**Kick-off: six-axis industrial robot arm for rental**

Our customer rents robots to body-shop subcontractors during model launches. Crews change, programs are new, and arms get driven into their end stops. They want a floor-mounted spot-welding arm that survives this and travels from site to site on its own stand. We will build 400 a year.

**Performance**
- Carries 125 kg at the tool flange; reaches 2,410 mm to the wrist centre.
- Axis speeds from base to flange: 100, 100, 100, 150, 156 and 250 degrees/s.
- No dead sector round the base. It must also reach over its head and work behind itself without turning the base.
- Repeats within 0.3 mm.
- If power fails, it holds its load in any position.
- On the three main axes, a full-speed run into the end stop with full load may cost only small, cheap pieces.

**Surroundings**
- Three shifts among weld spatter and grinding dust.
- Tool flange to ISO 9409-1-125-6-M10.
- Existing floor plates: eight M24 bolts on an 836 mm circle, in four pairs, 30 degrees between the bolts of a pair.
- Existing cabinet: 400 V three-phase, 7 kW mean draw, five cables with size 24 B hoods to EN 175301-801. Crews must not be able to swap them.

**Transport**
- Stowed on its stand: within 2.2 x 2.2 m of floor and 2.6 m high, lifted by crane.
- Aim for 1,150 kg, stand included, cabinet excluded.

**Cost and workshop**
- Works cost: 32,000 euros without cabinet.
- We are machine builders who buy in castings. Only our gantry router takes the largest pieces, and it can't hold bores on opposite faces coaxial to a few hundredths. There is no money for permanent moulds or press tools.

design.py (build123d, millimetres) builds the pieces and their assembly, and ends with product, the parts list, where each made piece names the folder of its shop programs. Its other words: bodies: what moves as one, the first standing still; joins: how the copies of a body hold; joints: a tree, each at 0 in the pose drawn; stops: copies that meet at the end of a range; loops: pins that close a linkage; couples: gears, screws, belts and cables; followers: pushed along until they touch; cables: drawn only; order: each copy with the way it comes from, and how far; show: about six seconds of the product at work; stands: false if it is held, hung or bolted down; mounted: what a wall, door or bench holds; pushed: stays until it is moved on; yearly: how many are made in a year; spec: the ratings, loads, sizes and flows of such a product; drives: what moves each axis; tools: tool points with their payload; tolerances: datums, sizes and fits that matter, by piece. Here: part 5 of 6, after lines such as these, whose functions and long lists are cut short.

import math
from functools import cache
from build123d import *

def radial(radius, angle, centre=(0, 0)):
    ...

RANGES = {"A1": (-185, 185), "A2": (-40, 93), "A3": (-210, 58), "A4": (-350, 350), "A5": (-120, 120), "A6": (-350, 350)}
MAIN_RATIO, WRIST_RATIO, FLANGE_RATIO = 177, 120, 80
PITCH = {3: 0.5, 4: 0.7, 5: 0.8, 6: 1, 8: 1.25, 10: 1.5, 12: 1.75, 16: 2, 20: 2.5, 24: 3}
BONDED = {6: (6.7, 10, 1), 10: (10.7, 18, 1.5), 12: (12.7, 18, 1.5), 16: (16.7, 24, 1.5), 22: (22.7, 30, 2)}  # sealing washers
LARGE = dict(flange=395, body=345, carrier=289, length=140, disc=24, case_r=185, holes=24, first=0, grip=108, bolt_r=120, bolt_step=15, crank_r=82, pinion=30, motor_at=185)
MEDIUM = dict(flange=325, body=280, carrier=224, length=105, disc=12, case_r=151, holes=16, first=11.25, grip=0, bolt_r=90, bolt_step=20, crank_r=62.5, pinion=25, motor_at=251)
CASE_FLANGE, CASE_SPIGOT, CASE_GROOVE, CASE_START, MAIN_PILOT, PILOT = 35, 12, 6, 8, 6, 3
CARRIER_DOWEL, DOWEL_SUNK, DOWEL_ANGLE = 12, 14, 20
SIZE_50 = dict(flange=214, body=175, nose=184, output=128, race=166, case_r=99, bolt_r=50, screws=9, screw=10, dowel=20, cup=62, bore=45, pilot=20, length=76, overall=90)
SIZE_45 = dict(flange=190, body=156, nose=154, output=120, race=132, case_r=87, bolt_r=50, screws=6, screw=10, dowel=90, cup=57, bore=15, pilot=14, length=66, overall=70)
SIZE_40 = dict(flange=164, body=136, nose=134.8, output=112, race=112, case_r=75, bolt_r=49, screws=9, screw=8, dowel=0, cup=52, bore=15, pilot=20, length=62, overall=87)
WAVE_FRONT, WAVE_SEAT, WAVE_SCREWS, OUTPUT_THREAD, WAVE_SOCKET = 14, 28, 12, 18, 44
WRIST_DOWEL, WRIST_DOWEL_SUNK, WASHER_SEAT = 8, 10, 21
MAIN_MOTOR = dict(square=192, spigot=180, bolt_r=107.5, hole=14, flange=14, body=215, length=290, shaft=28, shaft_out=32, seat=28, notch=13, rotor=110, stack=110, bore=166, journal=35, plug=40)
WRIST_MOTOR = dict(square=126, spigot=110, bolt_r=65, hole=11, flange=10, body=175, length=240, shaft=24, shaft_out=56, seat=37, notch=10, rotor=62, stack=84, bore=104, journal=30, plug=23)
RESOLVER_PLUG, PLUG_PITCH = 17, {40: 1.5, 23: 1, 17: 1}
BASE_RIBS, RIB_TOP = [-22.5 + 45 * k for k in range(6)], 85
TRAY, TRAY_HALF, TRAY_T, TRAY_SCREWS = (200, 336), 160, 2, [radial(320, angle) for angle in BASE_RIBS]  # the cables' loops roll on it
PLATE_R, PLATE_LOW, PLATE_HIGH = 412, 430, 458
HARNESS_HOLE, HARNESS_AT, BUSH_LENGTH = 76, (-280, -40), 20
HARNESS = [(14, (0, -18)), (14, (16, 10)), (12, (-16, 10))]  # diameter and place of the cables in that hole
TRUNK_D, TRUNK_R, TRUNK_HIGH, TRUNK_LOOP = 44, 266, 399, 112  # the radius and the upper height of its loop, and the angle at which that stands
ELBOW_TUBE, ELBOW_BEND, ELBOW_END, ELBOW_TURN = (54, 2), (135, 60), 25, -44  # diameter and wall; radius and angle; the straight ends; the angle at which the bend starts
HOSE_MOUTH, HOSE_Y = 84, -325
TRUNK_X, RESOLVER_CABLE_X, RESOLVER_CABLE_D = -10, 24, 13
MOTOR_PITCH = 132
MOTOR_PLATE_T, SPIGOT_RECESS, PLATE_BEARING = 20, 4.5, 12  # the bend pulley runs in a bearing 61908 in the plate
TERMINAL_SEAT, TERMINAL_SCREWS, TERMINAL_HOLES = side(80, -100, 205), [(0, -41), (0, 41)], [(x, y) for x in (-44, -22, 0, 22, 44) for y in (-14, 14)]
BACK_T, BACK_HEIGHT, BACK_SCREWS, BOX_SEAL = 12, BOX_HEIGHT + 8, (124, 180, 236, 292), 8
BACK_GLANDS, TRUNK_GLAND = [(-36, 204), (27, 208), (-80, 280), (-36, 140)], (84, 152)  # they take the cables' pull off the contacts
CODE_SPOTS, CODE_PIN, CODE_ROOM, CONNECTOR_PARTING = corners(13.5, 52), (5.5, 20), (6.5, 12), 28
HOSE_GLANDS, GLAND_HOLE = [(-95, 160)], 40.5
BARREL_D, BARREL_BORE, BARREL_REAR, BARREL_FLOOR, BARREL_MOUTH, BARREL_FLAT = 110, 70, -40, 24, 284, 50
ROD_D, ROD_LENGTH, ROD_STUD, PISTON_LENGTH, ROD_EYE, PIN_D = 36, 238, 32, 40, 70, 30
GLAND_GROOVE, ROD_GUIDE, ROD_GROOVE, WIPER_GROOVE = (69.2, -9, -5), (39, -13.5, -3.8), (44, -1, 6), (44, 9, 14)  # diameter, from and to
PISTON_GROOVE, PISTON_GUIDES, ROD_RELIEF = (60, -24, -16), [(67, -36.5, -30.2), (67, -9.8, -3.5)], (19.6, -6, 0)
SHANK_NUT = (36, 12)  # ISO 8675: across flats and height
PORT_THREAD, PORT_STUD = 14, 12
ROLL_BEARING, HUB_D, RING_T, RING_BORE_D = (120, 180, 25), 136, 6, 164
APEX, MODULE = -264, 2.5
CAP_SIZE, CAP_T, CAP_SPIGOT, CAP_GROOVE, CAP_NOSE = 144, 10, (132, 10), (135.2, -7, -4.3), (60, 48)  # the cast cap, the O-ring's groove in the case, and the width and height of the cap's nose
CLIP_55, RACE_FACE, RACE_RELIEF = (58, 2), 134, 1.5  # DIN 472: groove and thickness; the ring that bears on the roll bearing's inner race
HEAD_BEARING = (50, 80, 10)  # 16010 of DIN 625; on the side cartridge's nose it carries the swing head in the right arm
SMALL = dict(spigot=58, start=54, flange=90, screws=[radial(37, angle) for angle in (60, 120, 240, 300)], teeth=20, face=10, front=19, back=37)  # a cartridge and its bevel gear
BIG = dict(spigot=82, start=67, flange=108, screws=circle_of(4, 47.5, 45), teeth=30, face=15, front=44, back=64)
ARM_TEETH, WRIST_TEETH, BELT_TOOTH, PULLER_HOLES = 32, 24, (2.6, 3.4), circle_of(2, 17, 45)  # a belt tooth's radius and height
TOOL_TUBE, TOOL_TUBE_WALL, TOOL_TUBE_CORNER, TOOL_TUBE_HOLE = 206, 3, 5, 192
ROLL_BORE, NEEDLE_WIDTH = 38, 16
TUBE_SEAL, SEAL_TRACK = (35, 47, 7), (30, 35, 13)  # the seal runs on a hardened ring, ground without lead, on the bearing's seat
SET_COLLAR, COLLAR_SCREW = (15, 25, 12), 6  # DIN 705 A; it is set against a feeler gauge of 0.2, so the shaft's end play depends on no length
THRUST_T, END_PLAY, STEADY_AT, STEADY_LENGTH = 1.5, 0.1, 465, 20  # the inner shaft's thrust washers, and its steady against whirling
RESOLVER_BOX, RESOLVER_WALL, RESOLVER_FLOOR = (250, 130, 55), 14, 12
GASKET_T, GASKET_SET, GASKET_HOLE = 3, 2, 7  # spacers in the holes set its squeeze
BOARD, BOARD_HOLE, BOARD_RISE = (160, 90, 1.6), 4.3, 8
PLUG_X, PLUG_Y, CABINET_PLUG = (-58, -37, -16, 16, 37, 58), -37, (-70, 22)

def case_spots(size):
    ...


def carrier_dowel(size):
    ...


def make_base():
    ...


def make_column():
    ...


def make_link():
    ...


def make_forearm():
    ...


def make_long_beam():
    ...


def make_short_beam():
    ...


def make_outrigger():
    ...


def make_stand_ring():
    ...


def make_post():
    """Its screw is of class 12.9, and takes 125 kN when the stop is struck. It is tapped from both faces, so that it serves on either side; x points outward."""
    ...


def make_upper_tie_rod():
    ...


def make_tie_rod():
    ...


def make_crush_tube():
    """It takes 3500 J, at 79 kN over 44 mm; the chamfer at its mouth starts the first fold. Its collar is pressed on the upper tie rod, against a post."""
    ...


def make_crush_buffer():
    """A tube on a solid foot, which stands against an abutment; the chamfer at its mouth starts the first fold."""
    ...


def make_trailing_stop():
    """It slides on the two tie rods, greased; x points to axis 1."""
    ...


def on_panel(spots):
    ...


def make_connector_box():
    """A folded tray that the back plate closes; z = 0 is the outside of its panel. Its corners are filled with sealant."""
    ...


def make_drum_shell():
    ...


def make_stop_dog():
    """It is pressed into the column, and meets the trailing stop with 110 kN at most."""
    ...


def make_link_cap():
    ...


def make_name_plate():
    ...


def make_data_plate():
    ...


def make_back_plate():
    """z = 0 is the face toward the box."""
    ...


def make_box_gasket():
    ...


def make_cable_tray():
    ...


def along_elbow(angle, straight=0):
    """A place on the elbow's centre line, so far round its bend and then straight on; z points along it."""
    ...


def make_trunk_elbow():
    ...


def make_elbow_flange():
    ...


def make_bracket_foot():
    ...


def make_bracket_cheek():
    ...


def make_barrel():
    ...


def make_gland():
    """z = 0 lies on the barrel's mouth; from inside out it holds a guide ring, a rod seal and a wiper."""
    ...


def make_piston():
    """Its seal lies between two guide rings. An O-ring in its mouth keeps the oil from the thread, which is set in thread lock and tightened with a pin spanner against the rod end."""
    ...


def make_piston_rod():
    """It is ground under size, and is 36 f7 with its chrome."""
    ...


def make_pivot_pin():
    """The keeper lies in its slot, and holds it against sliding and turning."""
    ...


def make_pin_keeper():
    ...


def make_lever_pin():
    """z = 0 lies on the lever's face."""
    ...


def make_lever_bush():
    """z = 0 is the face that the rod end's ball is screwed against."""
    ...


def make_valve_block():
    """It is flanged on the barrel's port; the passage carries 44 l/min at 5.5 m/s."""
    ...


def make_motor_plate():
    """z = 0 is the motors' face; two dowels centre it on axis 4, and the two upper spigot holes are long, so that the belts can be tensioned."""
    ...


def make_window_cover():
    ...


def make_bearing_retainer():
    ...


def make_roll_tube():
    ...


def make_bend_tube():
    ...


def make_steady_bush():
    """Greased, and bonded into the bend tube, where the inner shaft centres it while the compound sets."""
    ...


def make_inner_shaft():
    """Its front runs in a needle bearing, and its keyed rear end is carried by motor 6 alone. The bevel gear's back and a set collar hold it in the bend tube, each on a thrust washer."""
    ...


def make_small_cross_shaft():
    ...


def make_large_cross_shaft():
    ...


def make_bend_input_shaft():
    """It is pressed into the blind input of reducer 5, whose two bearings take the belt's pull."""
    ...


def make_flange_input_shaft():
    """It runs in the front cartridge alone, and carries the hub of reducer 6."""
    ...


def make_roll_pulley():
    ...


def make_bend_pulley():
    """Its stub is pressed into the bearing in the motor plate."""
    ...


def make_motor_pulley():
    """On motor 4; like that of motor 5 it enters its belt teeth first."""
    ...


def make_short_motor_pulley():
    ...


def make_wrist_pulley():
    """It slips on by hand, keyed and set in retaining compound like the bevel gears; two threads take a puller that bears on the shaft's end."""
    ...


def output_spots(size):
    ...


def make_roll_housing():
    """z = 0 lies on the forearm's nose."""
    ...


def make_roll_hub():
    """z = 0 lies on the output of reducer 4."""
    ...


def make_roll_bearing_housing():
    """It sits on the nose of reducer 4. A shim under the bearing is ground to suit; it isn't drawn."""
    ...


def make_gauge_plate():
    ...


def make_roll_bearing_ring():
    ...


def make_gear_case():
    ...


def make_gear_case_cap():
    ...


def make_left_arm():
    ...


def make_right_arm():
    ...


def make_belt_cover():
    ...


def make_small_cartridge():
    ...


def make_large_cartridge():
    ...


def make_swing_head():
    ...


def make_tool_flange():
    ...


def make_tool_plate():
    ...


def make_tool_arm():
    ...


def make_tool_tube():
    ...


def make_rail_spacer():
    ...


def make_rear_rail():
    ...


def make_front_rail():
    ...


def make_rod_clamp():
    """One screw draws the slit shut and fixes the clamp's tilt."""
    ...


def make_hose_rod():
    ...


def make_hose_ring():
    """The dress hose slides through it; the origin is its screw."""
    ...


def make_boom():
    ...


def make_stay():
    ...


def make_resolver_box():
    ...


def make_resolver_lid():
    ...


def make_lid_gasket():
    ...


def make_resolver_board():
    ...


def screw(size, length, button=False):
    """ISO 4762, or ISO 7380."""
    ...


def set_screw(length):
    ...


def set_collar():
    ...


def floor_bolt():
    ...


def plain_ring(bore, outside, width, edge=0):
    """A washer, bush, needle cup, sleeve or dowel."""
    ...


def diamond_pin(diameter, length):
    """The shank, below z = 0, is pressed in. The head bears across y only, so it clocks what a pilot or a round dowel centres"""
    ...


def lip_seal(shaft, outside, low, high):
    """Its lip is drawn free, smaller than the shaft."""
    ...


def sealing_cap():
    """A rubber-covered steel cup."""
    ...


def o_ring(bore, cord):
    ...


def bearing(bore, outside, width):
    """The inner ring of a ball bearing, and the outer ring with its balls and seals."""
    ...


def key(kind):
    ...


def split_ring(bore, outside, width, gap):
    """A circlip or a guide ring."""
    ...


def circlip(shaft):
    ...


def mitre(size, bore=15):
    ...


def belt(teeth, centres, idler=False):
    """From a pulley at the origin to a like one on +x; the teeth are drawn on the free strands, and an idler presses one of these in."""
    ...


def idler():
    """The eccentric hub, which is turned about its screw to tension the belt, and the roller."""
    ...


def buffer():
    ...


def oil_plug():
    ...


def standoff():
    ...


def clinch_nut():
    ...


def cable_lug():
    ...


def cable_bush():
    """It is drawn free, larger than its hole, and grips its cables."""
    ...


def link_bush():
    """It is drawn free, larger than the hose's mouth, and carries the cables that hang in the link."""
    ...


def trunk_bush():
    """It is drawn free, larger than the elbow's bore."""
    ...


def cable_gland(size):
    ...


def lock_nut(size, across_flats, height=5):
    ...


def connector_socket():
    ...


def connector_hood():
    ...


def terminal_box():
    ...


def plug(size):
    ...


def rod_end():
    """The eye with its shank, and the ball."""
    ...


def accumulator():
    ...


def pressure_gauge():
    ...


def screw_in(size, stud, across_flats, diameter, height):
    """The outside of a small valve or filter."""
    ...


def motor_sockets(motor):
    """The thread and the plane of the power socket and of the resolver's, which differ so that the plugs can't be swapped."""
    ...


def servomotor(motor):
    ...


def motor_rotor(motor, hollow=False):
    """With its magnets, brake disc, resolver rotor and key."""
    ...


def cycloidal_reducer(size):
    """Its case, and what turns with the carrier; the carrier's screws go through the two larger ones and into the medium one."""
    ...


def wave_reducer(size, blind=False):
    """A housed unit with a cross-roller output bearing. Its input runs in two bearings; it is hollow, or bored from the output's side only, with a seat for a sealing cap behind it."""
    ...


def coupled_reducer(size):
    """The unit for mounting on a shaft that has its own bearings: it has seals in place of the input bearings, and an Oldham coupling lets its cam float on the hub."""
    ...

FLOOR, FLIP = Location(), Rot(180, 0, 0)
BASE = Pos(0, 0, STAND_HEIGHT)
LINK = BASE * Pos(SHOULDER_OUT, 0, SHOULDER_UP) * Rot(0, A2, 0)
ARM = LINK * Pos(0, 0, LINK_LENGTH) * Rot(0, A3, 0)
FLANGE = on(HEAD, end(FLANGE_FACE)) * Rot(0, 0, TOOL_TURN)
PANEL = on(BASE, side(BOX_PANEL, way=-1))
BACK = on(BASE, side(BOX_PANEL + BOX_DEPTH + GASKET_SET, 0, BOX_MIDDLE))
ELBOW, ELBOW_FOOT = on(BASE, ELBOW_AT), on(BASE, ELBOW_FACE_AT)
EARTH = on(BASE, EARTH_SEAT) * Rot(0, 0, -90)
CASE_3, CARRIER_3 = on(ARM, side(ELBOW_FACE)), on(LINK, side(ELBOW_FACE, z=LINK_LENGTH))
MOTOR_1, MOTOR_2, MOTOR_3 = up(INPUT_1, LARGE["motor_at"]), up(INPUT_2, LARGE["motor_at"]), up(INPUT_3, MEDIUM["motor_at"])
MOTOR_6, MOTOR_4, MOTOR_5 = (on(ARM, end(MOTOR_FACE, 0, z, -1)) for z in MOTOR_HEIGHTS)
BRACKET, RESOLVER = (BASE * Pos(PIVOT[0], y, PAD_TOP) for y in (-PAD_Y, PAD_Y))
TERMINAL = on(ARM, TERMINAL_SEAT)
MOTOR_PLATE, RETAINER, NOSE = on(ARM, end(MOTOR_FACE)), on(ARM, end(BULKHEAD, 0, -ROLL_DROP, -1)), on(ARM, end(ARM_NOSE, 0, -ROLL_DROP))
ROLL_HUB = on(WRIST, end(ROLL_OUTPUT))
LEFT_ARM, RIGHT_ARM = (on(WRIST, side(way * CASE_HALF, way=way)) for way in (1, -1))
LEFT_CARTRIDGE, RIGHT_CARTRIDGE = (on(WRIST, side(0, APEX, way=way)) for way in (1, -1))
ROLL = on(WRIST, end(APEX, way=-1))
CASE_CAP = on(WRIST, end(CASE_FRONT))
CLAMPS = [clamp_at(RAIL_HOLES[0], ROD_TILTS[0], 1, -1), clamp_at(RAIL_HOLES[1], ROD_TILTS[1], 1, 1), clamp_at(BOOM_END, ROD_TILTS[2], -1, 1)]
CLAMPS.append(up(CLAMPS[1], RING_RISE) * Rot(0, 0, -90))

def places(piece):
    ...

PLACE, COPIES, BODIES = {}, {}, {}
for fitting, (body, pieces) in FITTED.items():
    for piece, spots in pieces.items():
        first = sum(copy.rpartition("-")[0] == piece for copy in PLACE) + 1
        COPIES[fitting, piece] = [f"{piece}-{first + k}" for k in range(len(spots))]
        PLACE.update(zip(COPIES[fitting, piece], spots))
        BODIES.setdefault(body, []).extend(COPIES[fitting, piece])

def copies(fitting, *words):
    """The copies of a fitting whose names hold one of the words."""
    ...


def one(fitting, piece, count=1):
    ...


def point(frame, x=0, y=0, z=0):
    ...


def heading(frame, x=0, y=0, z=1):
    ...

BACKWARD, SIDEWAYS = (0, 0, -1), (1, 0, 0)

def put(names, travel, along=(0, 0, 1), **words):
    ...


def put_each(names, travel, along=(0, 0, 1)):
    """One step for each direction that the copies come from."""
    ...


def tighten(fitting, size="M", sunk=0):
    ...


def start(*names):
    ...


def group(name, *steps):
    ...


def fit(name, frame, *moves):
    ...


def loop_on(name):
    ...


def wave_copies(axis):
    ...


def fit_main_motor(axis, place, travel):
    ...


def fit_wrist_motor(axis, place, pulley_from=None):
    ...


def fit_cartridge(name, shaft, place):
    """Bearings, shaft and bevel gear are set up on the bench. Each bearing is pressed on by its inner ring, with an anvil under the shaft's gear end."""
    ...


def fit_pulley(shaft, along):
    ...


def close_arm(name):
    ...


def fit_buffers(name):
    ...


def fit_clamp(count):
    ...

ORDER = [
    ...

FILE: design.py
    group("forearm", start("Forearm-1"), put("Input seal-1", 40), fit_buffers("buffers 3"), put(copies("grease plugs 3", "washer"), 10), tighten("grease plugs 3"), fit("reducer 3", CASE_3, (0, 0, -100)), tighten("case 3"),
          put("Roll housing-1", 20), tighten("roll housing"), put(wave_copies(4), 90, BACKWARD), fit("roll bearing", ROLL_HUB, (0, 0, 20)), tighten("case 4"),
          fit("roll tube", ROLL, (0, 0, 760)), put("Bearing retainer-1", 80), tighten("retainer"), put("Roll pulley-1", 75, BACKWARD), put("Circlip 45-1", 40),
          fit("gear case", ROLL_HUB, (0, 0, 20)), put(copies("output 4", "washer"), 200), tighten("output 4", sunk=100),
          fit("bend tube", ROLL, (0, 0, 900)), {"put": [one("bend tube", "Key low")], "path": [heading(ROLL, 6, 0, 0), heading(ROLL, 0, 0, -130)]}, put(copies("bend tube", "Bevel"), 130, BACKWARD), put(one("bend tube", "Circlip 30"), 110),
          fit("inner shaft", ROLL, (0, 0, -1030)), put("Thrust washer-2", 46), put("Set collar-1", 48), put("Collar screw thread lock-1", 10), put(one("inner shaft", "Key long"), 6, SIDEWAYS),
          put(copies("motor plate", "dowel"), 14, BACKWARD), loop_on("Roll belt-1"), loop_on("Bend belt-1"), fit("motor plate", MOTOR_PLATE, (0, 0, -110)), tighten("motor plate"),
          fit_wrist_motor(4, MOTOR_4, BACKWARD), fit_wrist_motor(5, MOTOR_5, BACKWARD), fit_wrist_motor(6, MOTOR_6), put("Window cover-1", 20), tighten("window"),
          fit_cartridge("left", "bend cross shaft", LEFT_CARTRIDGE), fit_cartridge("right", "flange cross shaft", RIGHT_CARTRIDGE), put("O-ring 132-1", 10), fit("gear case cap", CASE_CAP, (0, 0, 24)), tighten("gear case"),
          fit("head", LEFT_ARM, (0, 0, 60)), tighten("left arm", "M10"), put("Right arm-1", 44), tighten("right arm", "M10"),
          fit_pulley("bend cross shaft", BACKWARD), fit_pulley("bend input shaft", (0, 0, 1)), close_arm("left"), fit_pulley("flange cross shaft", BACKWARD), fit_pulley("head cross shaft", (0, 0, 1)), close_arm("right"),
          fit("tool", FLANGE, (0, 0, 20)), tighten("tool flange", sunk=TOOL_TUBE)),
    fit("forearm", CASE_3, (0, 0, 120)), put(copies("carrier 3", "Washer"), 50), *tighten("carrier 3"), put("Link cap-1", 20), *tighten("link cap"),
    *fit_main_motor(3, MOTOR_3, 180), put("Terminal box-1", 20), *tighten("forearm"),
    put("Resolver box-1", 30), put(copies("resolver box", "washer"), 50), *tighten("resolver box", "M6", 40), *put_each(copies("resolver box", "Cable gland"), 14), put(copies("resolver box", "spacer"), 50), put("Resolver board-1", 50), *tighten("resolver box", "M4", 40),
    put("Lid gasket-1", 20), put(copies("resolver lid", "spacer"), 10), put("Resolver lid-1", 20), *tighten("resolver lid"),
    put(copies("rails", "spacer"), 20), put(["Rear rail-1", "Front rail-1"], 20), *tighten("rails"), put("Boom-1", 20), *tighten("boom"),
    *fit_clamp(1), *fit_clamp(2), *fit_clamp(3), *put_each(copies("clamps", "Hose rod"), 150),
    group("hose ring", start("Rod clamp-4"), put("Hose ring-1", 20), put(one("clamps", "Screw M10x60", 4), 66)), fit("hose ring", CLAMPS[3], (0, 0, 110)),
    *put_each(copies("stays", "Stay"), 40, (0, 1, 0)), *tighten("stays"),
]


# Cables


def cable(diameter, finish, *stations):
    """A station is (body, point), or (body, point, direction) where the cable is held straight."""
    spots, through = [Vector(*station[1]) for station in stations], []
    for k, (body, spot, *held) in enumerate(stations):
        ahead = sum(((b - a).normalized() for a, b in zip(spots[max(k - 1, 0) : k + 1], spots[max(k - 1, 0) + 1 : k + 2])), Vector())
        through.append([body, list(spot), [round(value, 3) for value in (Vector(*held[0]) if held else ahead).normalized()]])
    return {"d": diameter, "finish": finish, "through": through}


def held(body, frame, x=0, y=0, z=0, along=(0, 0, 1)):
    return body, point(frame, x, y, z), heading(frame, *along)


def free(body, frame, *spots):
    return [(body, point(frame, *spot)) for spot in spots]


def through_back(spot):
    """From a connector's back through its gland in the back plate."""
    return [held("frame", PANEL, *spot, -16, BACKWARD), held("frame", BACK, *on_panel([spot])[0], BACK_T + (52 if spot == TRUNK_GLAND else 28))]


def round_pedestal(body, radius, height, angles, way=1):
    return [held(body, BASE, *radial(radius, angle), height, (*radial(1, angle + way * 90), 0)) for angle in angles]


def rolling_loop(radius, heights, lower, upper, flat=False):
    """Round the pedestal on the tray, and back in a bend that rolls along by half of the column's turn. The bend curls round the pedestal too, or stands flat."""
    low, high = heights
    half, bend = (high - low) / 2, []
    for angle in range(-60, 61, 30):
        ahead, rise = radial(half, angle)
        frame = BASE * Rot(0, 0, lower[-1] + (0 if flat else math.degrees(ahead / radius)))
        bend.append(held("frame", frame, radius, ahead if flat else 0, low + half + rise, (0, *radial(1, angle + 90))))
    return [*round_pedestal("frame", radius, low, lower), *bend, *round_pedestal("column", radius, high, upper, -1)]


def through_base(count, entry, radius):
    """One of the three thin cables, up to its bush in the column's plate."""
    diameter, (u, v) = HARNESS[count]
    x, y = HARNESS_AT[0] + u, HARNESS_AT[1] + v
    loop = rolling_loop(radius, (RIB_TOP + TRAY_T + diameter / 2 + 2, 340), (342, 8, 35), (35, 5, 335, 305, 275, 245, 222))
    return [*through_back(BACK_GLANDS[count]), *free("frame", BASE, *entry), *loop, held("column", BASE, x, y, PLATE_LOW - 4), held("column", BASE, x, y, PLATE_HIGH + 10)]


def up_the_link(x):
    return [held("link", LINK, x, HOSE_Y, z) for z in (400, 780, 890)]


def into_plug(body, axis, count):
    return [held(body, PLACE[copies(f"motor {axis}", "plug")[count - 1]], z=z, along=BACKWARD) for z in (14, 58)]


def to_motor(body, axis, count):
    return into_plug(body, axis, count)[::-1]


def from_resolver_box(count):
    gland = PLACE[one("resolver box", "Cable gland", count)]
    return [held("column", gland, z=-20), held("column", gland, z=30)]


def to_board(count, x, y):
    """The cores of a cable, from its gland down into a plug on the board."""
    gland, top = PLACE[one("resolver box", "Cable gland", count)], RESOLVER_FLOOR + BOARD_RISE + BOARD[2]
    return cable(4, SIGNAL, held("column", gland, z=-20, along=BACKWARD), *free("column", RESOLVER, (x + math.copysign(14, (RESOLVER.inverse() * gland).position.X), y, top + 24)), held("column", RESOLVER, x, y, top + 6, BACKWARD))


def backwards(stations):
    return [(body, spot, [-value for value in way]) for body, spot, way in stations[::-1]]


def to_arm_motor(axis, count, hole, bend):
    diameter, finish = ((13, POWER), (8, SIGNAL))[count - 1]
    return cable(diameter, finish, held("forearm", TERMINAL, *TERMINAL_HOLES[hole], 50), held("forearm", TERMINAL, *TERMINAL_HOLES[hole], 80), *free("forearm", ARM, bend), *to_motor("forearm", axis, count))


POWER = SIGNAL = HOSE = "black rubber"
CABLES = [
    cable(14, POWER, *through_base(0, [(-16, -333, 200), (95, -320, 186), (139, -254, 190), (142, -157, 165)], 218), *free("column", BASE, (-285, -45, 640)), *to_motor("column", 1, 1)),
    cable(14, POWER, *through_base(1, [(40, -335, 206), (112, -293, 205), (152, -217, 198), (178, -150, 153)], 234), *free("column", BASE, (-240, 30, 590), (-150, 170, 700), (20, 245, 820)), *to_motor("column", 2, 1)),
    cable(12, SIGNAL, *through_base(2, [(-62, -338, 284), (20, -336, 300), (125, -270, 285), (140, -140, 190)], 203), *free("column", BASE, (-330, 40, 580), (-345, 190, 570), (-300, 268, 520)), *backwards(from_resolver_box(2))),
    cable(8, SIGNAL, *from_resolver_box(1), *free("column", BASE, (-265, 190, 590), (-245, 40, 705)), *to_motor("column", 1, 2)),
    cable(8, SIGNAL, *from_resolver_box(4), *free("column", BASE, (135, 280, 600), (135, 275, 800)), *to_motor("column", 2, 2)),
    cable(TRUNK_D, POWER, *through_back(TRUNK_GLAND), *free("frame", BASE, (102, -275, 152)), *round_pedestal("frame", TRUNK_R, TRUNK_GLAND[1], [305]),
          *rolling_loop(TRUNK_R, (RIB_TOP + TRAY_T + 24, TRUNK_HIGH), (0, 28, 56, 84, TRUNK_LOOP), (TRUNK_LOOP, 84, 56, 28, 0), flat=True),
          *(held("column", ELBOW * along_elbow(*place)) for place in ((0, -ELBOW_END), *((angle, 0) for angle in range(0, ELBOW_BEND[1] + 1, 15)), (ELBOW_BEND[1], ELBOW_END))),
          *free("column", BASE, (92, -303, 538), (104, -330, 584), (140, -357, 627), (197, -377, 659), (281, -376, 692), (363, -353, 753)), *free("link", LINK, (-40, -334, -22), (7, -322, 51)), held("link", LINK, 10, HOSE_Y, 200), *up_the_link(TRUNK_X),
          *free("link", LINK, (14, -338, 991), (69, -337, 1050), (139, -316, 1076)), *free("forearm", ARM, (90, -273, 204), (193, -175, 211), (218, -79, 206), (187, 30, 218), (101, 98, 218)),
          *(held("forearm", TERMINAL, x, 0, 36, (-1, 0, 0)) for x in (90, 40))),
    cable(RESOLVER_CABLE_D, SIGNAL, *from_resolver_box(3), *free("column", BASE, (128, 205, 620), (122, 150, 728), (122, 0, 756), (122, -132, 736), (150, -163, 640), (215, -190, 540), (330, -320, 565), (456, -340, 735)), *free("link", LINK, (62, HOSE_Y, 20)), *up_the_link(RESOLVER_CABLE_X),
          *free("link", LINK, (62, -345, 985), (150, -335, 1040)), *free("forearm", ARM, (130, -280, 185), (226, -180, 196), (252, -70, 212), (205, 60, 240), (110, 170, 250), (0, 205, 225)),
          *(held("forearm", TERMINAL, *TERMINAL_HOLES[9], z, BACKWARD) for z in (84, 50))),
    cable(7, "yellow plastic", *through_back(BACK_GLANDS[3]), *free("frame", BASE, (-48, -340, 112), (-66, -338, 58)), held("frame", EARTH, 40, 0, 8, (-1, 0, 0)), held("frame", EARTH, 20, 0, 8, (-1, 0, 0))),
    to_board(2, *CABINET_PLUG), *(to_board(gland, x, PLUG_Y) for gland, x in zip((1, 4, 3, 3, 3, 3), PLUG_X)),
    to_arm_motor(3, 1, 7, (-200, 262, 105)), to_arm_motor(3, 2, 6, (-235, 290, 120)),
    to_arm_motor(4, 1, 3, (-280, 215, 130)), to_arm_motor(4, 2, 2, (-280, 230, 165)),
    to_arm_motor(5, 1, 1, (-280, 200, 200)), to_arm_motor(5, 2, 0, (-296, 222, 244)),
    to_arm_motor(6, 1, 5, (-270, 236, 20)), to_arm_motor(6, 2, 4, (-290, 258, 85)),
    # The gun's hoses, stowed for transport: one climbs from the base to the elbow, the other hangs over the forearm in three turns
    cable(26, HOSE, held("frame", PANEL, *HOSE_GLANDS[0], 0), held("frame", PANEL, *HOSE_GLANDS[0], 60), *free("frame", FLOOR, (-130, -680, 272), (-250, -725, 340)), *free("column", FLOOR, (-300, -660, 710)),
          *free("link", FLOOR, (-275, -570, 1040), (-265, -480, 1365), (-235, -425, 1590), (-120, -405, 1725), (90, -400, 1740), (260, -390, 1705))),
    cable(38, "grey plastic", *free("link", FLOOR, (190, -394, 1722), (265, -390, 1704))),  # the sleeve on its end
    cable(26, HOSE, *free("column", FLOOR, (90, 440, 760)), *free("forearm", FLOOR, (115, 290, 1190), (140, 170, 1520), (60, 135, 1790), (20, 0, 1890), (30, -110, 1865), (10, -210, 1835), (-60, -292, 1850)),
          *free("link", FLOOR, (-230, -292, 1880), (-385, -280, 1660), (-520, -130, 1240)), *free("column", FLOOR, (-580, -100, 825), (-640, 0, 440), (-480, 360, 520), (-130, 440, 800)),
          *free("forearm", FLOOR, (-40, 290, 1160), (35, 175, 1525), (15, 136, 1805), (-12, 0, 1922), (-22, -125, 1952), (-90, -222, 1968)), *free("link", FLOOR, (-215, -240, 1958), (-318, -238, 1910), (-378, -240, 1825), (-445, -230, 1500)),
          *free("column", FLOOR, (-570, -200, 925), (-700, -165, 560), (-745, 10, 350), (-600, 380, 470), (-280, 430, 820)),
          *free("forearm", FLOOR, (-165, 300, 1175), (-70, 180, 1540), (-35, 132, 1830), (-28, 0, 1960), (-70, -135, 1985)), *free("link", FLOOR, (-275, -175, 1955), (-420, -180, 1790), (-490, -120, 1400)), *free("column", FLOOR, (-520, 20, 760))),
]


if __name__ == "__main__":
    large, medium = cycloidal_reducer(LARGE), cycloidal_reducer(MEDIUM)
    size_50, size_45, size_40 = wave_reducer(SIZE_50), wave_reducer(SIZE_45, blind=True), coupled_reducer(SIZE_40)
    main_motor, wrist_motor = servomotor(MAIN_MOTOR), servomotor(WRIST_MOTOR)
    main_rotor, wrist_rotor, hollow_rotor = motor_rotor(MAIN_MOTOR), motor_rotor(WRIST_MOTOR), motor_rotor(WRIST_MOTOR, hollow=True)
    assembly = Compound(children=[
        *[place * make_long_beam() for place in places("Long beam")],  # Long beam
        *[place * make_short_beam() for place in places("Short beam")],  # Short beam
        *[place * make_outrigger() for place in places("Outrigger")],  # Outrigger
        *[place * make_stand_ring() for place in places("Stand ring")],  # Stand ring
        *[place * make_base() for place in places("Base")],  # Base
        *[place * make_post() for place in places("Post")],  # Post
        *[place * make_tie_rod() for place in places("Tie rod")],  # Tie rod
        *[place * make_upper_tie_rod() for place in places("Upper tie rod")],  # Upper tie rod
        *[place * make_crush_tube() for place in places("Crush tube")],  # Crush tube
        *[place * make_crush_buffer() for place in places("Crush buffer")],  # Crush buffer
        *[place * make_trailing_stop() for place in places("Trailing stop")],  # Trailing stop
        *[place * make_connector_box() for place in places("Connector box")],  # Connector box
        *[place * make_back_plate() for place in places("Back plate")],  # Back plate
        *[place * make_box_gasket() for place in places("Box gasket")],  # Box gasket
        *[place * make_cable_tray() for place in places("Cable tray")],  # Cable tray
        *[place * make_drum_shell() for place in places("Drum shell")],  # Drum shell
        *[place * make_column() for place in places("Column")],  # Column
        *[place * make_stop_dog() for place in places("Stop dog")],  # Stop dog
        *[place * make_trunk_elbow() for place in places("Trunk elbow")],  # Trunk elbow
        *[place * make_elbow_flange() for place in places("Elbow flange")],  # Elbow flange
        *[place * make_link() for place in places("Link")],  # Link
        *[place * make_link_cap() for place in places("Link cap")],  # Link cap
        *[place * make_name_plate() for place in places("Name plate")],  # Name plate
        *[place * make_data_plate() for place in places("Data plate")],  # Data plate
        *[place * make_bracket_foot() for place in places("Bracket foot")],  # Bracket foot
        *[place * make_bracket_cheek() for place in places("Bracket cheek")],  # Bracket cheek
        *[place * make_barrel() for place in places("Barrel")],  # Barrel
        *[place * make_gland() for place in places("Gland")],  # Gland
        *[place * make_piston() for place in places("Piston")],  # Piston
        *[place * make_piston_rod() for place in places("Piston rod")],  # Piston rod
        *[place * make_pivot_pin() for place in places("Pivot pin")],  # Pivot pin
        *[place * make_pin_keeper() for place in places("Pin keeper")],  # Pin keeper
        *[place * make_lever_pin() for place in places("Lever pin")],  # Lever pin
        *[place * make_lever_bush() for place in places("Lever bush")],  # Lever bush
        *[place * make_valve_block() for place in places("Valve block")],  # Valve block
        *[place * make_resolver_box() for place in places("Resolver box")],  # Resolver box
        *[place * make_resolver_board() for place in places("Resolver board")],  # Resolver board
        *[place * make_lid_gasket() for place in places("Lid gasket")],  # Lid gasket
        *[place * make_resolver_lid() for place in places("Resolver lid")],  # Resolver lid
        *[place * make_forearm() for place in places("Forearm")],  # Forearm
        *[place * make_motor_plate() for place in places("Motor plate")],  # Motor plate
        *[place * make_window_cover() for place in places("Window cover")],  # Window cover
        *[place * make_bearing_retainer() for place in places("Bearing retainer")],  # Bearing retainer
        *[place * make_roll_tube() for place in places("Roll tube")],  # Roll tube
        *[place * make_bend_tube() for place in places("Bend tube")],  # Bend tube
        *[place * make_inner_shaft() for place in places("Inner shaft")],  # Inner shaft
        *[place * make_steady_bush() for place in places("Steady bush")],  # Steady bush
        *[place * make_roll_pulley() for place in places("Roll pulley")],  # Roll pulley
        *[place * make_bend_pulley() for place in places("Bend pulley")],  # Bend pulley
        *[place * make_motor_pulley() for place in places("Motor pulley")],  # Motor pulley
        *[place * make_short_motor_pulley() for place in places("Short motor pulley")],  # Short motor pulley
        *[place * make_wrist_pulley() for place in places("Wrist pulley")],  # Wrist pulley
        *[place * make_roll_housing() for place in places("Roll housing")],  # Roll housing
        *[place * make_roll_hub() for place in places("Roll hub")],  # Roll hub
        *[place * make_roll_bearing_housing() for place in places("Roll bearing housing")],  # Roll bearing housing
        *[place * make_roll_bearing_ring() for place in places("Roll bearing ring")],  # Roll bearing ring
        *[place * make_gauge_plate() for place in places("Gauge plate")],  # Gauge plate
        *[place * make_gear_case() for place in places("Gear case")],  # Gear case
        *[place * make_gear_case_cap() for place in places("Gear case cap")],  # Gear case cap
        *[place * make_left_arm() for place in places("Left arm")],  # Left arm
        *[place * make_right_arm() for place in places("Right arm")],  # Right arm
        *[place * make_belt_cover() for place in places("Belt cover")],  # Belt cover
        *[place * make_large_cartridge() for place in places("Large cartridge")],  # Large cartridge
        *[place * make_small_cartridge() for place in places("Small cartridge")],  # Small cartridge
        *[place * make_large_cross_shaft() for place in places("Large cross shaft")],  # Large cross shaft
        *[place * make_small_cross_shaft() for place in places("Small cross shaft")],  # Small cross shaft
        *[place * make_bend_input_shaft() for place in places("Bend input shaft")],  # Bend input shaft
        *[place * make_flange_input_shaft() for place in places("Flange input shaft")],  # Flange input shaft
        *[place * make_swing_head() for place in places("Swing head")],  # Swing head
        *[place * make_tool_flange() for place in places("Tool flange")],  # Tool flange
        *[place * make_tool_plate() for place in places("Tool plate")],  # Tool plate
        *[place * make_tool_arm() for place in places("Tool arm")],  # Tool arm
        *[place * make_tool_tube() for place in places("Tool tube")],  # Tool tube
        *[place * make_rail_spacer() for place in places("Rail spacer")],  # Rail spacer
        *[place * make_rear_rail() for place in places("Rear rail")],  # Rear rail
        *[place * make_front_rail() for place in places("Front rail")],  # Front rail
        *[place * make_boom() for place in places("Boom")],  # Boom
        *[place * make_rod_clamp() for place in places("Rod clamp")],  # Rod clamp
        *[place * make_hose_rod() for place in places("Hose rod")],  # Hose rod
        *[place * make_hose_ring() for place in places("Hose ring")],  # Hose ring
        *[place * make_stay() for place in places("Stay")],  # Stay
        *[place * large["case"] for place in places("Large reducer case")],  # Large reducer case
        *[place * large["pin ring"] for place in places("Large reducer pin ring")],  # Large reducer pin ring
        *[place * large["carrier"] for place in places("Large reducer carrier")],  # Large reducer carrier
        *[place * large["disc"] for place in places("Large reducer disc")],  # Large reducer disc
        *[place * large["crank"] for place in places("Large reducer crank")],  # Large reducer crank
        *[place * large["input gear"] for place in places("Large reducer input gear")],  # Large reducer input gear
        *[place * large["main bearing"] for place in places("Large reducer main bearing")],  # Large reducer main bearing
        *[place * large["seal"] for place in places("Large reducer seal")],  # Large reducer seal
        *[place * medium["case"] for place in places("Medium reducer case")],  # Medium reducer case
        *[place * medium["pin ring"] for place in places("Medium reducer pin ring")],  # Medium reducer pin ring
        *[place * medium["carrier"] for place in places("Medium reducer carrier")],  # Medium reducer carrier
        *[place * medium["disc"] for place in places("Medium reducer disc")],  # Medium reducer disc
        *[place * medium["crank"] for place in places("Medium reducer crank")],  # Medium reducer crank
        *[place * medium["input gear"] for place in places("Medium reducer input gear")],  # Medium reducer input gear
        *[place * medium["main bearing"] for place in places("Medium reducer main bearing")],  # Medium reducer main bearing
        *[place * medium["seal"] for place in places("Medium reducer seal")],  # Medium reducer seal
        *[place * size_50["circular spline"] for place in places("Roll reducer circular spline")],  # Roll reducer circular spline
        *[place * size_50["output"] for place in places("Roll reducer output")],  # Roll reducer output
        *[place * size_50["wave generator"] for place in places("Roll reducer wave generator")],  # Roll reducer wave generator
        *[place * size_50["flexspline"] for place in places("Roll reducer flexspline")],  # Roll reducer flexspline
        *[place * size_50["cross rollers"] for place in places("Roll reducer cross rollers")],  # Roll reducer cross rollers
        *[place * size_50["wave bearing"] for place in places("Roll reducer wave bearing")],  # Roll reducer wave bearing
        *[place * size_50["input bearing"] for place in places("Roll reducer input bearing")],  # Roll reducer input bearing
        *[place * size_50["rear bearing"] for place in places("Roll reducer rear bearing")],  # Roll reducer rear bearing
        *[place * size_50["seal"] for place in places("Roll reducer seal")],  # Roll reducer seal
        *[place * size_45["circular spline"] for place in places("Bend reducer circular spline")],  # Bend reducer circular spline
        *[place * size_45["output"] for place in places("Bend reducer output")],  # Bend reducer output
        *[place * size_45["wave generator"] for place in places("Bend reducer wave generator")],  # Bend reducer wave generator
        *[place * size_45["flexspline"] for place in places("Bend reducer flexspline")],  # Bend reducer flexspline
        *[place * size_45["cross rollers"] for place in places("Bend reducer cross rollers")],  # Bend reducer cross rollers
        *[place * size_45["wave bearing"] for place in places("Bend reducer wave bearing")],  # Bend reducer wave bearing
        *[place * size_45["input bearing"] for place in places("Bend reducer input bearing")],  # Bend reducer input bearing
        *[place * size_45["rear bearing"] for place in places("Bend reducer rear bearing")],  # Bend reducer rear bearing
        *[place * size_45["seal"] for place in places("Bend reducer seal")],  # Bend reducer seal
        *[place * size_40["circular spline"] for place in places("Flange reducer circular spline")],  # Flange reducer circular spline
        *[place * size_40["output"] for place in places("Flange reducer output")],  # Flange reducer output
        *[place * size_40["wave generator"] for place in places("Flange reducer wave generator")],  # Flange reducer wave generator
        *[place * size_40["flexspline"] for place in places("Flange reducer flexspline")],  # Flange reducer flexspline
        *[place * size_40["cross rollers"] for place in places("Flange reducer cross rollers")],  # Flange reducer cross rollers
        *[place * size_40["wave bearing"] for place in places("Flange reducer wave bearing")],  # Flange reducer wave bearing
        *[place * size_40["hub"] for place in places("Flange reducer hub")],  # Flange reducer hub
        *[place * size_40["coupling disc"] for place in places("Flange reducer coupling disc")],  # Flange reducer coupling disc
        *[place * size_40["input seal"] for place in places("Flange reducer input seal")],  # Flange reducer input seal
        *[place * size_40["rear seal"] for place in places("Flange reducer rear seal")],  # Flange reducer rear seal
        *[place * size_40["seal"] for place in places("Flange reducer seal")],  # Flange reducer seal
        *[place * main_motor["housing"] for place in places("Main motor housing")],  # Main motor housing
        *[place * main_motor["cap"] for place in places("Main motor cap")],  # Main motor cap
        *[place * main_motor["stator"] for place in places("Main motor stator")],  # Main motor stator
        *[place * main_motor["windings"] for place in places("Main motor windings")],  # Main motor windings
        *[place * main_motor["bearing"] for place in places("Main motor bearing")],  # Main motor bearing
        *[place * main_motor["seal"] for place in places("Main motor seal")],  # Main motor seal
        *[place * main_motor["brake"] for place in places("Main motor brake")],  # Main motor brake
        *[place * main_motor["resolver"] for place in places("Main motor resolver")],  # Main motor resolver
        *[place * wrist_motor["housing"] for place in places("Wrist motor housing")],  # Wrist motor housing
        *[place * wrist_motor["cap"] for place in places("Wrist motor cap")],  # Wrist motor cap
        *[place * wrist_motor["stator"] for place in places("Wrist motor stator")],  # Wrist motor stator
        *[place * wrist_motor["windings"] for place in places("Wrist motor windings")],  # Wrist motor windings
        *[place * wrist_motor["bearing"] for place in places("Wrist motor bearing")],  # Wrist motor bearing
        *[place * wrist_motor["seal"] for place in places("Wrist motor seal")],  # Wrist motor seal
        *[place * wrist_motor["brake"] for place in places("Wrist motor brake")],  # Wrist motor brake
        *[place * wrist_motor["resolver"] for place in places("Wrist motor resolver")],  # Wrist motor resolver
        *[place * main_rotor for place in places("Main motor rotor")],  # Main motor rotor
        *[place * wrist_rotor for place in places("Wrist motor rotor")],  # Wrist motor rotor
        *[place * hollow_rotor for place in places("Wrist motor hollow rotor")],  # Wrist motor hollow rotor
        *[place * plug(MAIN_MOTOR["plug"]) for place in places("Power plug")],  # Power plug
        *[place * plug(WRIST_MOTOR["plug"]) for place in places("Motor plug")],  # Motor plug
        *[place * plug(RESOLVER_PLUG) for place in places("Resolver plug")],  # Resolver plug
        *[place * bearing(15, 35, 11)[0] for place in places("Inner ring 6202")],  # Inner ring 6202
        *[place * bearing(30, 55, 13)[0] for place in places("Inner ring 6006")],  # Inner ring 6006
        *[place * bearing(45, 75, 16)[0] for place in places("Inner ring 6009")],  # Inner ring 6009

        *[place * bearing(*HEAD_BEARING)[0] for place in places("Inner ring 16010")],  # Inner ring 16010
        *[place * bearing(40, 62, PLATE_BEARING)[0] for place in places("Inner ring 61908")],  # Inner ring 61908
        *[place * bearing(*ROLL_BEARING)[0] for place in places("Inner ring of the roll bearing")],  # Inner ring of the roll bearing
        *[place * bearing(15, 35, 11)[1] for place in places("Outer ring 6202")],  # Outer ring 6202
        *[place * bearing(30, 55, 13)[1] for place in places("Outer ring 6006")],  # Outer ring 6006
        *[place * bearing(45, 75, 16)[1] for place in places("Outer ring 6009")],  # Outer ring 6009
        *[place * bearing(*HEAD_BEARING)[1] for place in places("Outer ring 16010")],  # Outer ring 16010
        *[place * bearing(40, 62, PLATE_BEARING)[1] for place in places("Outer ring 61908")],  # Outer ring 61908
        *[place * bearing(*ROLL_BEARING)[1] for place in places("Outer ring of the roll bearing")],  # Outer ring of the roll bearing
        *[place * plain_ring(15.05, 21, NEEDLE_WIDTH, 0.3) for place in places("Needle bearing")],  # Needle bearing
        *[place * mitre(SMALL) for place in places("Bevel gear 20")],  # Bevel gear 20
        *[place * mitre(BIG) for place in places("Bevel gear 30")],  # Bevel gear 30
        *[place * mitre(BIG, 30) for place in places("Bevel gear 30 bored")],  # Bevel gear 30 bored
        *[place * key("Key") for place in places("Key")],  # Key
        *[place * key("Key long") for place in places("Key long")],  # Key long
        *[place * key("Key low") for place in places("Key low")],  # Key low
        *[place * circlip(15) for place in places("Circlip 15")],  # Circlip 15
        *[place * circlip(30) for place in places("Circlip 30")],  # Circlip 30
        *[place * circlip(45) for place in places("Circlip 45")],  # Circlip 45
        *[place * split_ring(49, *CLIP_55, 14) for place in places("Circlip 55")],  # Circlip 55
        *[place * belt(ARM_TEETH, MOTOR_PITCH) for place in places("Roll belt")],  # Roll belt
        *[place * belt(ARM_TEETH, 2 * MOTOR_PITCH) for place in places("Bend belt")],  # Bend belt
        *[place * belt(WRIST_TEETH, -APEX, idler=True) for place in places("Wrist belt")],  # Wrist belt
        *[place * lip_seal(40, 62, 0, 10) for place in places("Input seal")],  # Input seal
        *[place * lip_seal(*TUBE_SEAL[:2], 0, TUBE_SEAL[2]) for place in places("Tube seal")],  # Tube seal
        *[place * lip_seal(15, 30, 0, 7) for place in places("Shaft seal")],  # Shaft seal
        *[place * sealing_cap() for place in places("Sealing cap")],  # Sealing cap
        *[place * oil_plug() for place in places("Oil plug")],  # Oil plug
        *[place * buffer() for place in places("Buffer")],  # Buffer
        *[place * idler()[0] for place in places("Idler hub")],  # Idler hub
        *[place * idler()[1] for place in places("Idler roller")],  # Idler roller
        *[place * plain_ring(15.2, 28, THRUST_T) for place in places("Thrust washer")],  # Thrust washer
        *[place * set_collar() for place in places("Set collar")],  # Set collar
        *[place * plain_ring(*SEAL_TRACK, 0.6) for place in places("Seal track")],  # Seal track
        *[place * cable_bush() for place in places("Harness bush")],  # Harness bush
        *[place * link_bush() for place in places("Link bush")],  # Link bush
        *[place * trunk_bush() for place in places("Trunk bush")],  # Trunk bush
        *[place * cable_lug() for place in places("Earth lug")],  # Earth lug
        *[place * plain_ring(*BONDED[6]) for place in places("Sealing washer M6")],  # Sealing washer M6
        *[place * plain_ring(*BONDED[10]) for place in places("Sealing washer M10")],  # Sealing washer M10
        *[place * plain_ring(*BONDED[12]) for place in places("Sealing washer M12")],  # Sealing washer M12
        *[place * plain_ring(*BONDED[16]) for place in places("Sealing washer M16")],  # Sealing washer M16
        *[place * plain_ring(*BONDED[22]) for place in places("Sealing washer M22")],  # Sealing washer M22
        *[place * plain_ring(BOARD_HOLE, GASKET_HOLE, GASKET_SET) for place in places("Gasket spacer")],  # Gasket spacer
        *[place * clinch_nut() for place in places("Clinch nut")],  # Clinch nut
        *[place * plain_ring(PIN_D + 0.04, PIN_D + 4, 30, 0.4) for place in places("Bush")],  # Bush
        *[place * rod_end()[0] for place in places("Rod end")],  # Rod end
        *[place * rod_end()[1] for place in places("Rod end ball")],  # Rod end ball
        *[place * lock_nut(24, *SHANK_NUT) for place in places("Rod end nut")],  # Rod end nut
        *[place * o_ring(69, 3) for place in places("Gland O-ring")],  # Gland O-ring
        *[place * plain_ring(ROD_D - 1.4, ROD_GROOVE[0], 6.8, 0.4) for place in places("Rod seal")],  # Rod seal
        *[place * plain_ring(ROD_D - 0.6, WIPER_GROOVE[0], 4.8, 0.4) for place in places("Wiper")],  # Wiper
        *[place * split_ring(ROD_D, ROD_GUIDE[0], 9.5, 2) for place in places("Rod guide ring")],  # Rod guide ring
        *[place * plain_ring(PISTON_GROOVE[0], BARREL_BORE + 1.6, 7.8, 0.4) for place in places("Piston seal")],  # Piston seal
        *[place * split_ring(PISTON_GUIDES[0][0], BARREL_BORE - 0.06, 6.1, 3) for place in places("Piston guide ring")],  # Piston guide ring
        *[place * o_ring(19, 4) for place in places("Stud O-ring")],  # Stud O-ring
        *[place * o_ring(19, 2.5) for place in places("Port O-ring")],  # Port O-ring
        *[place * o_ring(54, 2) for place in places("O-ring 54")],  # O-ring 54
        *[place * o_ring(78, 2) for place in places("O-ring 78")],  # O-ring 78
        *[place * o_ring(CAP_SPIGOT[0], 2) for place in places("O-ring 132")],  # O-ring 132
        *[place * o_ring(150, 3) for place in places("O-ring 150")],  # O-ring 150
        *[place * o_ring(340, 3) for place in places("Large case O-ring")],  # Large case O-ring
        *[place * o_ring(275, 3) for place in places("Medium case O-ring")],  # Medium case O-ring
        *[place * accumulator() for place in places("Accumulator")],  # Accumulator
        *[place * pressure_gauge() for place in places("Pressure gauge")],  # Pressure gauge
        *[place * screw_in(16, PORT_STUD, 24, 20, 34) for place in places("Fill coupling")],  # Fill coupling
        *[place * screw_in(16, PORT_STUD, 24, 9, 16) for place in places("Bleed screw")],  # Bleed screw
        *[place * screw_in(16, PORT_STUD, 24, 18, 18) for place in places("Bursting disc")],  # Bursting disc
        *[place * screw_in(10, 7, 13, 11, 10) for place in places("Breather")],  # Breather
        *[place * connector_socket() for place in places("Connector socket")],  # Connector socket
        *[place * connector_hood() for place in places("Connector hood")],  # Connector hood
        *[place * plain_ring(0, *CODE_PIN, 0.5) for place in places("Coding pin")],  # Coding pin
        *[place * cable_gland(40) for place in places("Hose gland")],  # Hose gland
        *[place * lock_nut(40, 46) for place in places("Lock nut")],  # Lock nut
        *[place * cable_gland(63) for place in places("Trunk gland")],  # Trunk gland
        *[place * lock_nut(63, 70) for place in places("Trunk lock nut")],  # Trunk lock nut
        *[place * standoff() for place in places("Standoff")],  # Standoff
        *[place * cable_gland(20) for place in places("Cable gland")],  # Cable gland
        *[place * plain_ring(BOARD_HOLE, 8, BOARD_RISE) for place in places("Board spacer")],  # Board spacer
        *[place * terminal_box() for place in places("Terminal box")],  # Terminal box
        *[place * plain_ring(0, WRIST_DOWEL, 2 * WRIST_DOWEL_SUNK, 0.8) for place in places("Arm dowel")],  # Arm dowel
        *[place * diamond_pin(WRIST_DOWEL, WRIST_DOWEL_SUNK) for place in places("Diamond dowel")],  # Diamond dowel
        *[place * plain_ring(0, 10, 24, 1) for place in places("Flange dowel")],  # Flange dowel
        *[place * diamond_pin(CARRIER_DOWEL, DOWEL_SUNK) for place in places("Carrier dowel")],  # Carrier dowel
        *[place * plain_ring(25, 44, 4) for place in places("Washer M24")],  # Washer M24
        *[place * plain_ring(17, 30, 3) for place in places("Washer M16")],  # Washer M16
        *[place * plain_ring(10.5, 20, 2) for place in places("Washer M10")],  # Washer M10
        *[place * plain_ring(8.4, 16, 1.6) for place in places("Washer M8")],  # Washer M8
        *[place * floor_bolt() for place in places("Floor bolt")],  # Floor bolt
        *[place * set_screw(10) for place in places("Set screw thread lock")],  # Set screw thread lock
        *[place * set_screw(COLLAR_SCREW) for place in places("Collar screw thread lock")],  # Collar screw thread lock
        *[place * screw(6, 10, button=True) for place in places("Button screw M6x10 thread lock")],  # Button screw M6x10 thread lock
        *[place * screw(10, 16, button=True) for place in places("Button screw M10x16")],  # Button screw M10x16
        *[place * screw(4, 8) for place in places("Screw M4x8")],  # Screw M4x8
        *[place * screw(4, 16) for place in places("Screw M4x16")],  # Screw M4x16
        *[place * screw(5, 12) for place in places("Screw M5x12 thread lock")],  # Screw M5x12 thread lock
        *[place * screw(5, 16) for place in places("Screw M5x16")],  # Screw M5x16
        *[place * screw(6, 12) for place in places("Screw M6x12 thread lock")],  # Screw M6x12 thread lock
        *[place * screw(6, 10) for place in places("Screw M6x10 thread lock")],  # Screw M6x10 thread lock
        *[place * screw(6, 16) for place in places("Screw M6x16 thread lock")],  # Screw M6x16 thread lock
        *[place * screw(6, 25) for place in places("Screw M6x25")],  # Screw M6x25
        *[place * screw(6, 30) for place in places("Screw M6x30")],  # Screw M6x30
        *[place * screw(6, 50) for place in places("Screw M6x50")],  # Screw M6x50
        *[place * screw(8, 12) for place in places("Screw M8x12")],  # Screw M8x12
        *[place * screw(8, 20) for place in places("Screw M8x20 thread lock")],  # Screw M8x20 thread lock
        *[place * screw(8, 25) for place in places("Screw M8x25")],  # Screw M8x25
        *[place * screw(8, 30) for place in places("Screw M8x30")],  # Screw M8x30
        *[place * screw(8, 40) for place in places("Screw M8x40 thread lock")],  # Screw M8x40 thread lock
        *[place * screw(8, 45) for place in places("Screw M8x45")],  # Screw M8x45
        *[place * screw(8, 110) for place in places("Screw M8x110")],  # Screw M8x110
        *[place * screw(8, 140) for place in places("Screw M8x140 thread lock")],  # Screw M8x140 thread lock
        *[place * screw(10, 25) for place in places("Screw M10x25 thread lock")],  # Screw M10x25 thread lock
        *[place * screw(10, 30) for place in places("Screw M10x30")],  # Screw M10x30
        *[place * screw(10, 60) for place in places("Screw M10x60")],  # Screw M10x60
        *[place * screw(10, 100) for place in places("Screw M10x100")],  # Screw M10x100
        *[place * screw(10, 120) for place in places("Screw M10x120")],  # Screw M10x120
        *[place * screw(12, 30) for place in places("Screw M12x30")],  # Screw M12x30
        *[place * screw(12, 40) for place in places("Screw M12x40")],  # Screw M12x40
        *[place * screw(12, 45) for place in places("Screw M12x45")],  # Screw M12x45
        *[place * screw(12, 55) for place in places("Screw M12x55")],  # Screw M12x55
        *[place * screw(12, 70) for place in places("Screw M12x70")],  # Screw M12x70
        *[place * screw(12, 90) for place in places("Screw M12x90")],  # Screw M12x90
        *[place * screw(16, 40) for place in places("Screw M16x40")],  # Screw M16x40
        *[place * screw(16, 60) for place in places("Screw M16x60")],  # Screw M16x60
        *[place * screw(16, 140) for place in places("Screw M16x140")],  # Screw M16x140
        *[place * screw(20, 65) for place in places("Screw M20x65")],  # Screw M20x65
    ])


STEEL, SHEET, C45, CRMO, SHAFTING, IRON = "mild steel S235", "steel DC01", "steel C45", "alloy steel 42CrMo4", "hardened shaft steel", "ductile iron"
ALLOY, PLATE_ALLOY, CAST_ALLOY, BRONZE = "aluminium 6061-T6", "aluminium 5052-H32", "aluminium A356", "phosphor bronze"  # the foundry treats A356 to T6
ORANGE, BLACK, PRIMER, ZINC, BLACKENED, RUBBER = "#d9601c paint", "#1b1c20 paint", "#5e4034 paint", "zinc steel", "blackened steel", "black rubber"
LARGE_REDUCER, MEDIUM_REDUCER = (f"cycloidal reducer, ratio {MAIN_RATIO}, rated {torque} N m, with main bearings for {tilt} N m of tilt, grease-filled" for torque, tilt in ((7000, 15000), (3100, 7000)))
WAVE_UNIT = "strain wave reducer size {}, ratio {}, sealed and greased, with cross-roller bearing and {}"
ROLL_REDUCER, BEND_REDUCER = (WAVE_UNIT.format(size, WRIST_RATIO, "two input bearings") for size in (50, 45))
FLANGE_REDUCER = WAVE_UNIT.format(40, FLANGE_RATIO, "Oldham coupling")
ROLL_RING = "cross-roller bearing 120 x 180 x 25, sealed"
MAIN_SERVO = "AC servomotor 27 N m, 3000 rpm, 600 V, with resolver and 24 V brake 55 N m"
WRIST_SERVO = "AC servomotor 9 N m, 3400 rpm, 600 V, with resolver and 24 V brake 18 N m"
IDLER_UNIT = "eccentric belt tension roller 60 x 21, with sealed bearing"
CONNECTOR, ROD_END = "heavy-duty connector size 24 B, 690 V 40 A, with four coding pins", "rod end ISO 12240-4, series E, bore 30, M24 x 2, with sealed spherical plain bearing, hard chrome on PTFE fabric"


def made(name, material, finish, **words):
    return {name: {"folder": name.lower().replace(" ", "_"), "material": material, "finish": finish, **words}}


def bought(name, grams, material="steel", finish="steel", **words):
    return {"bought": name, "grams": grams, "material": material, "finish": finish, **words}


def thread(size, first, last, spot=(0, 0), male=True, pitch=None, plane=Plane.XY):
    return {"male": male, "d": size, "pitch": pitch or PITCH[size], "from": point(plane.location, *spot, first), "to": point(plane.location, *spot, last)}


def socket_threads(motor):
    return [thread(size, 0, 12, pitch=PLUG_PITCH[size], plane=plane) for size, plane in motor_sockets(motor)]


def output_threads(size):
    return [thread(size["screw"], 0, OUTPUT_THREAD, spot, False) for spot in output_spots(size)]


def case_threads(size):
    return [thread(12, size["length"], size["length"] - CASE_FLANGE, spot, False) for spot in case_spots(size)]


def stud(size):
    return [thread(size, 0, -PORT_STUD, pitch=1.5)]


def hinge(name, on_body, moves, frame, z=0, **words):
    return {"name": name, "type": "hinge", "on": on_body, "moves": moves, "at": point(frame, z=z), "axis": heading(frame), **words}


def travel(axis, pose=0):
    return [limit - pose for limit in RANGES[axis]]


def reducer(follows, axis, ratio, *between):
    return {"follows": follows, "drive": axis, "ratio": ratio, "between": [copies(*part)[0] for part in between], "unit": True}


def bevels(follows, drive):
    return {"follows": follows, "drive": drive, "ratio": -1, "between": [copies(shaft, "Bevel")[0] for shaft in (follows, drive)]}


def belted(follows, drive, band):
    return {"follows": follows, "drive": drive, "between": [copies(shaft, "pulley")[0] for shaft in (follows, drive)], "belt": band}


def drive(axis, rated, peak, speed, **words):
    return {"joint": f"A{axis}", "by": copies(f"motor {axis}", "stator") + copies(f"rotor {axis}", "rotor"), "rated": rated, "peak": peak, "speed": speed, "brake": True, **words}


def registers(seats, *datums, position=0.1, dowels=(), close=None):
    """The pilots, bores and bearing seats of a casting, held to the seats named as datums; dowels: (pilot, reducer); close: the band and the position of seats that are held closer."""
    skin = lambda plane, d, rise, lead: point(plane.location, d / 2, 0, 0.6 * rise)
    marks = [point(seats[name][0].location, *spot) if spot else skin(*seats[name]) for name, *spot in datums]
    return {"general": "ISO 2768-mK", **({"datums": marks} if marks else {}),
            "features": [{"at": skin(*seat), "size": "JS6" if "bearing" in name else "H7" if seat[1] <= 100 else "H8", "position": position, "ra": 1.6} | (close or {}).get(name, {})
                         for name, seat in seats.items() if any(word in name for word in ("pilot", "bore", "bearing"))]
            + [{"at": point(seats[name][0].location, *carrier_dowel(size)[0], -DOWEL_SUNK / 2), "d": CARRIER_DOWEL, "size": "H7", "position": 0.12} for name, size in dowels]}


def in_line(*axes):
    """A motor carries its reducer's input gear, so the two pilots are coaxial within 0.03."""
    return {f"pilot of {unit} {axis}": {"size": band, "position": 0.03} for axis in axes for unit, band in (("reducer", "H7"), ("motor", "H6"))}


def sized(*rounds, datums=(), faces=()):
    """rounds: (diameter, height, band), all true to the datums; faces: (radius, height)."""
    return {"general": "ISO 2768-mK", **({"datums": [[0, radius, height] for radius, height in datums]} if datums else {}),
            "features": [{"at": [-diameter / 2, 0, height], "size": band, "ra": 1.6, **({"position": 0.04} if datums else {})} for diameter, height, band in rounds] + [{"at": [0, radius, height], "place": 0.03} for radius, height in faces]}


def joined(how, *pairs):
    return [[copy, other, how] for some, other in pairs for copy in ([some] if isinstance(some, str) else some)]


SHAFTS = ("roll tube", "bend tube", "inner shaft", "bend cross shaft", "flange cross shaft", "head cross shaft", "bend input shaft", "flange input shaft")

product = {
    "name": "Six-axis industrial robot arm",
    "yearly": 400,
    "pieces": {
        **made("Long beam", STEEL, PRIMER),
        **made("Short beam", STEEL, PRIMER),
        **made("Outrigger", STEEL, PRIMER),
        **made("Stand ring", STEEL, PRIMER),
        **made("Base", IRON, ORANGE),
        **made("Post", C45, ORANGE),
        **made("Tie rod", CRMO, ZINC),
        **made("Upper tie rod", CRMO, ZINC),
        **made("Crush tube", STEEL, ZINC),
        **made("Crush buffer", STEEL, BLACKENED),
        **made("Trailing stop", CRMO, BLACKENED),
        **made("Connector box", SHEET, BLACK),
        **made("Back plate", STEEL, BLACK),
        **made("Box gasket", "foam", RUBBER),
        **made("Cable tray", SHEET, BLACK),
        **made("Drum shell", SHEET, BLACK),
        **made("Column", IRON, ORANGE),
        **made("Stop dog", CRMO, BLACKENED),
        **made("Trunk elbow", STEEL, BLACK),
        **made("Elbow flange", STEEL, BLACK),
        **made("Link", CAST_ALLOY, ORANGE),
        **made("Link cap", PLATE_ALLOY, ORANGE),
        **made("Name plate", PLATE_ALLOY, "grey paint"),
        **made("Data plate", PLATE_ALLOY, BLACK),
        **made("Bracket foot", STEEL, BLACK),
        **made("Bracket cheek", STEEL, ORANGE),
        **made("Barrel", C45, BLACK),
        **made("Gland", C45, BLACKENED),
        **made("Piston", C45, "steel", threads=[thread(24, -6, -PISTON_LENGTH, male=False)]),
        **made("Piston rod", CRMO, "chrome", threads=[thread(24, -6, -ROD_STUD)]),
        **made("Pivot pin", CRMO, BLACKENED),
        **made("Pin keeper", STEEL, ZINC),
        **made("Lever pin", CRMO, BLACKENED),
        **made("Lever bush", CRMO, BLACKENED),
        **made("Valve block", C45, BLACKENED),
        **made("Resolver box", ALLOY, BLACK),
        **made("Resolver board", "FR4", "green plastic"),
        **made("Lid gasket", "foam", RUBBER),
        **made("Resolver lid", PLATE_ALLOY, BLACK),
        **made("Forearm", CAST_ALLOY, ORANGE),
        **made("Motor plate", ALLOY, ORANGE),
        **made("Window cover", PLATE_ALLOY, ORANGE),
        **made("Bearing retainer", STEEL, ZINC),
        **made("Roll tube", C45, BLACKENED),
        **made("Bend tube", C45, BLACKENED),
        **made("Inner shaft", SHAFTING, "steel"),
        **made("Steady bush", BRONZE, "bronze"),
        **made("Roll pulley", C45, BLACKENED),
        **made("Bend pulley", C45, BLACKENED),
        **made("Motor pulley", C45, BLACKENED),
        **made("Short motor pulley", C45, BLACKENED),
        **made("Wrist pulley", C45, BLACKENED),
        **made("Roll housing", CAST_ALLOY, ORANGE),
        **made("Roll hub", C45, BLACKENED),
        **made("Roll bearing housing", ALLOY, ORANGE),
        **made("Roll bearing ring", STEEL, BLACKENED),
        **made("Gauge plate", STEEL, ZINC),
        **made("Gear case", CAST_ALLOY, ORANGE),
        **made("Gear case cap", CAST_ALLOY, ORANGE),
        **made("Left arm", CAST_ALLOY, ORANGE),
        **made("Right arm", CAST_ALLOY, ORANGE),
        **made("Belt cover", CAST_ALLOY, ORANGE),
        **made("Large cartridge", C45, BLACKENED),
        **made("Small cartridge", C45, BLACKENED),
        **made("Large cross shaft", CRMO, BLACKENED),
        **made("Small cross shaft", CRMO, BLACKENED),
        **made("Bend input shaft", CRMO, BLACKENED),
        **made("Flange input shaft", CRMO, BLACKENED),
        **made("Swing head", CAST_ALLOY, ORANGE),
        **made("Tool flange", CRMO, BLACKENED),
        **made("Tool plate", STEEL, BLACKENED),
        **made("Tool arm", STEEL, BLACK),
        **made("Tool tube", STEEL, BLACK),
        **made("Rail spacer", ALLOY, "aluminium"),
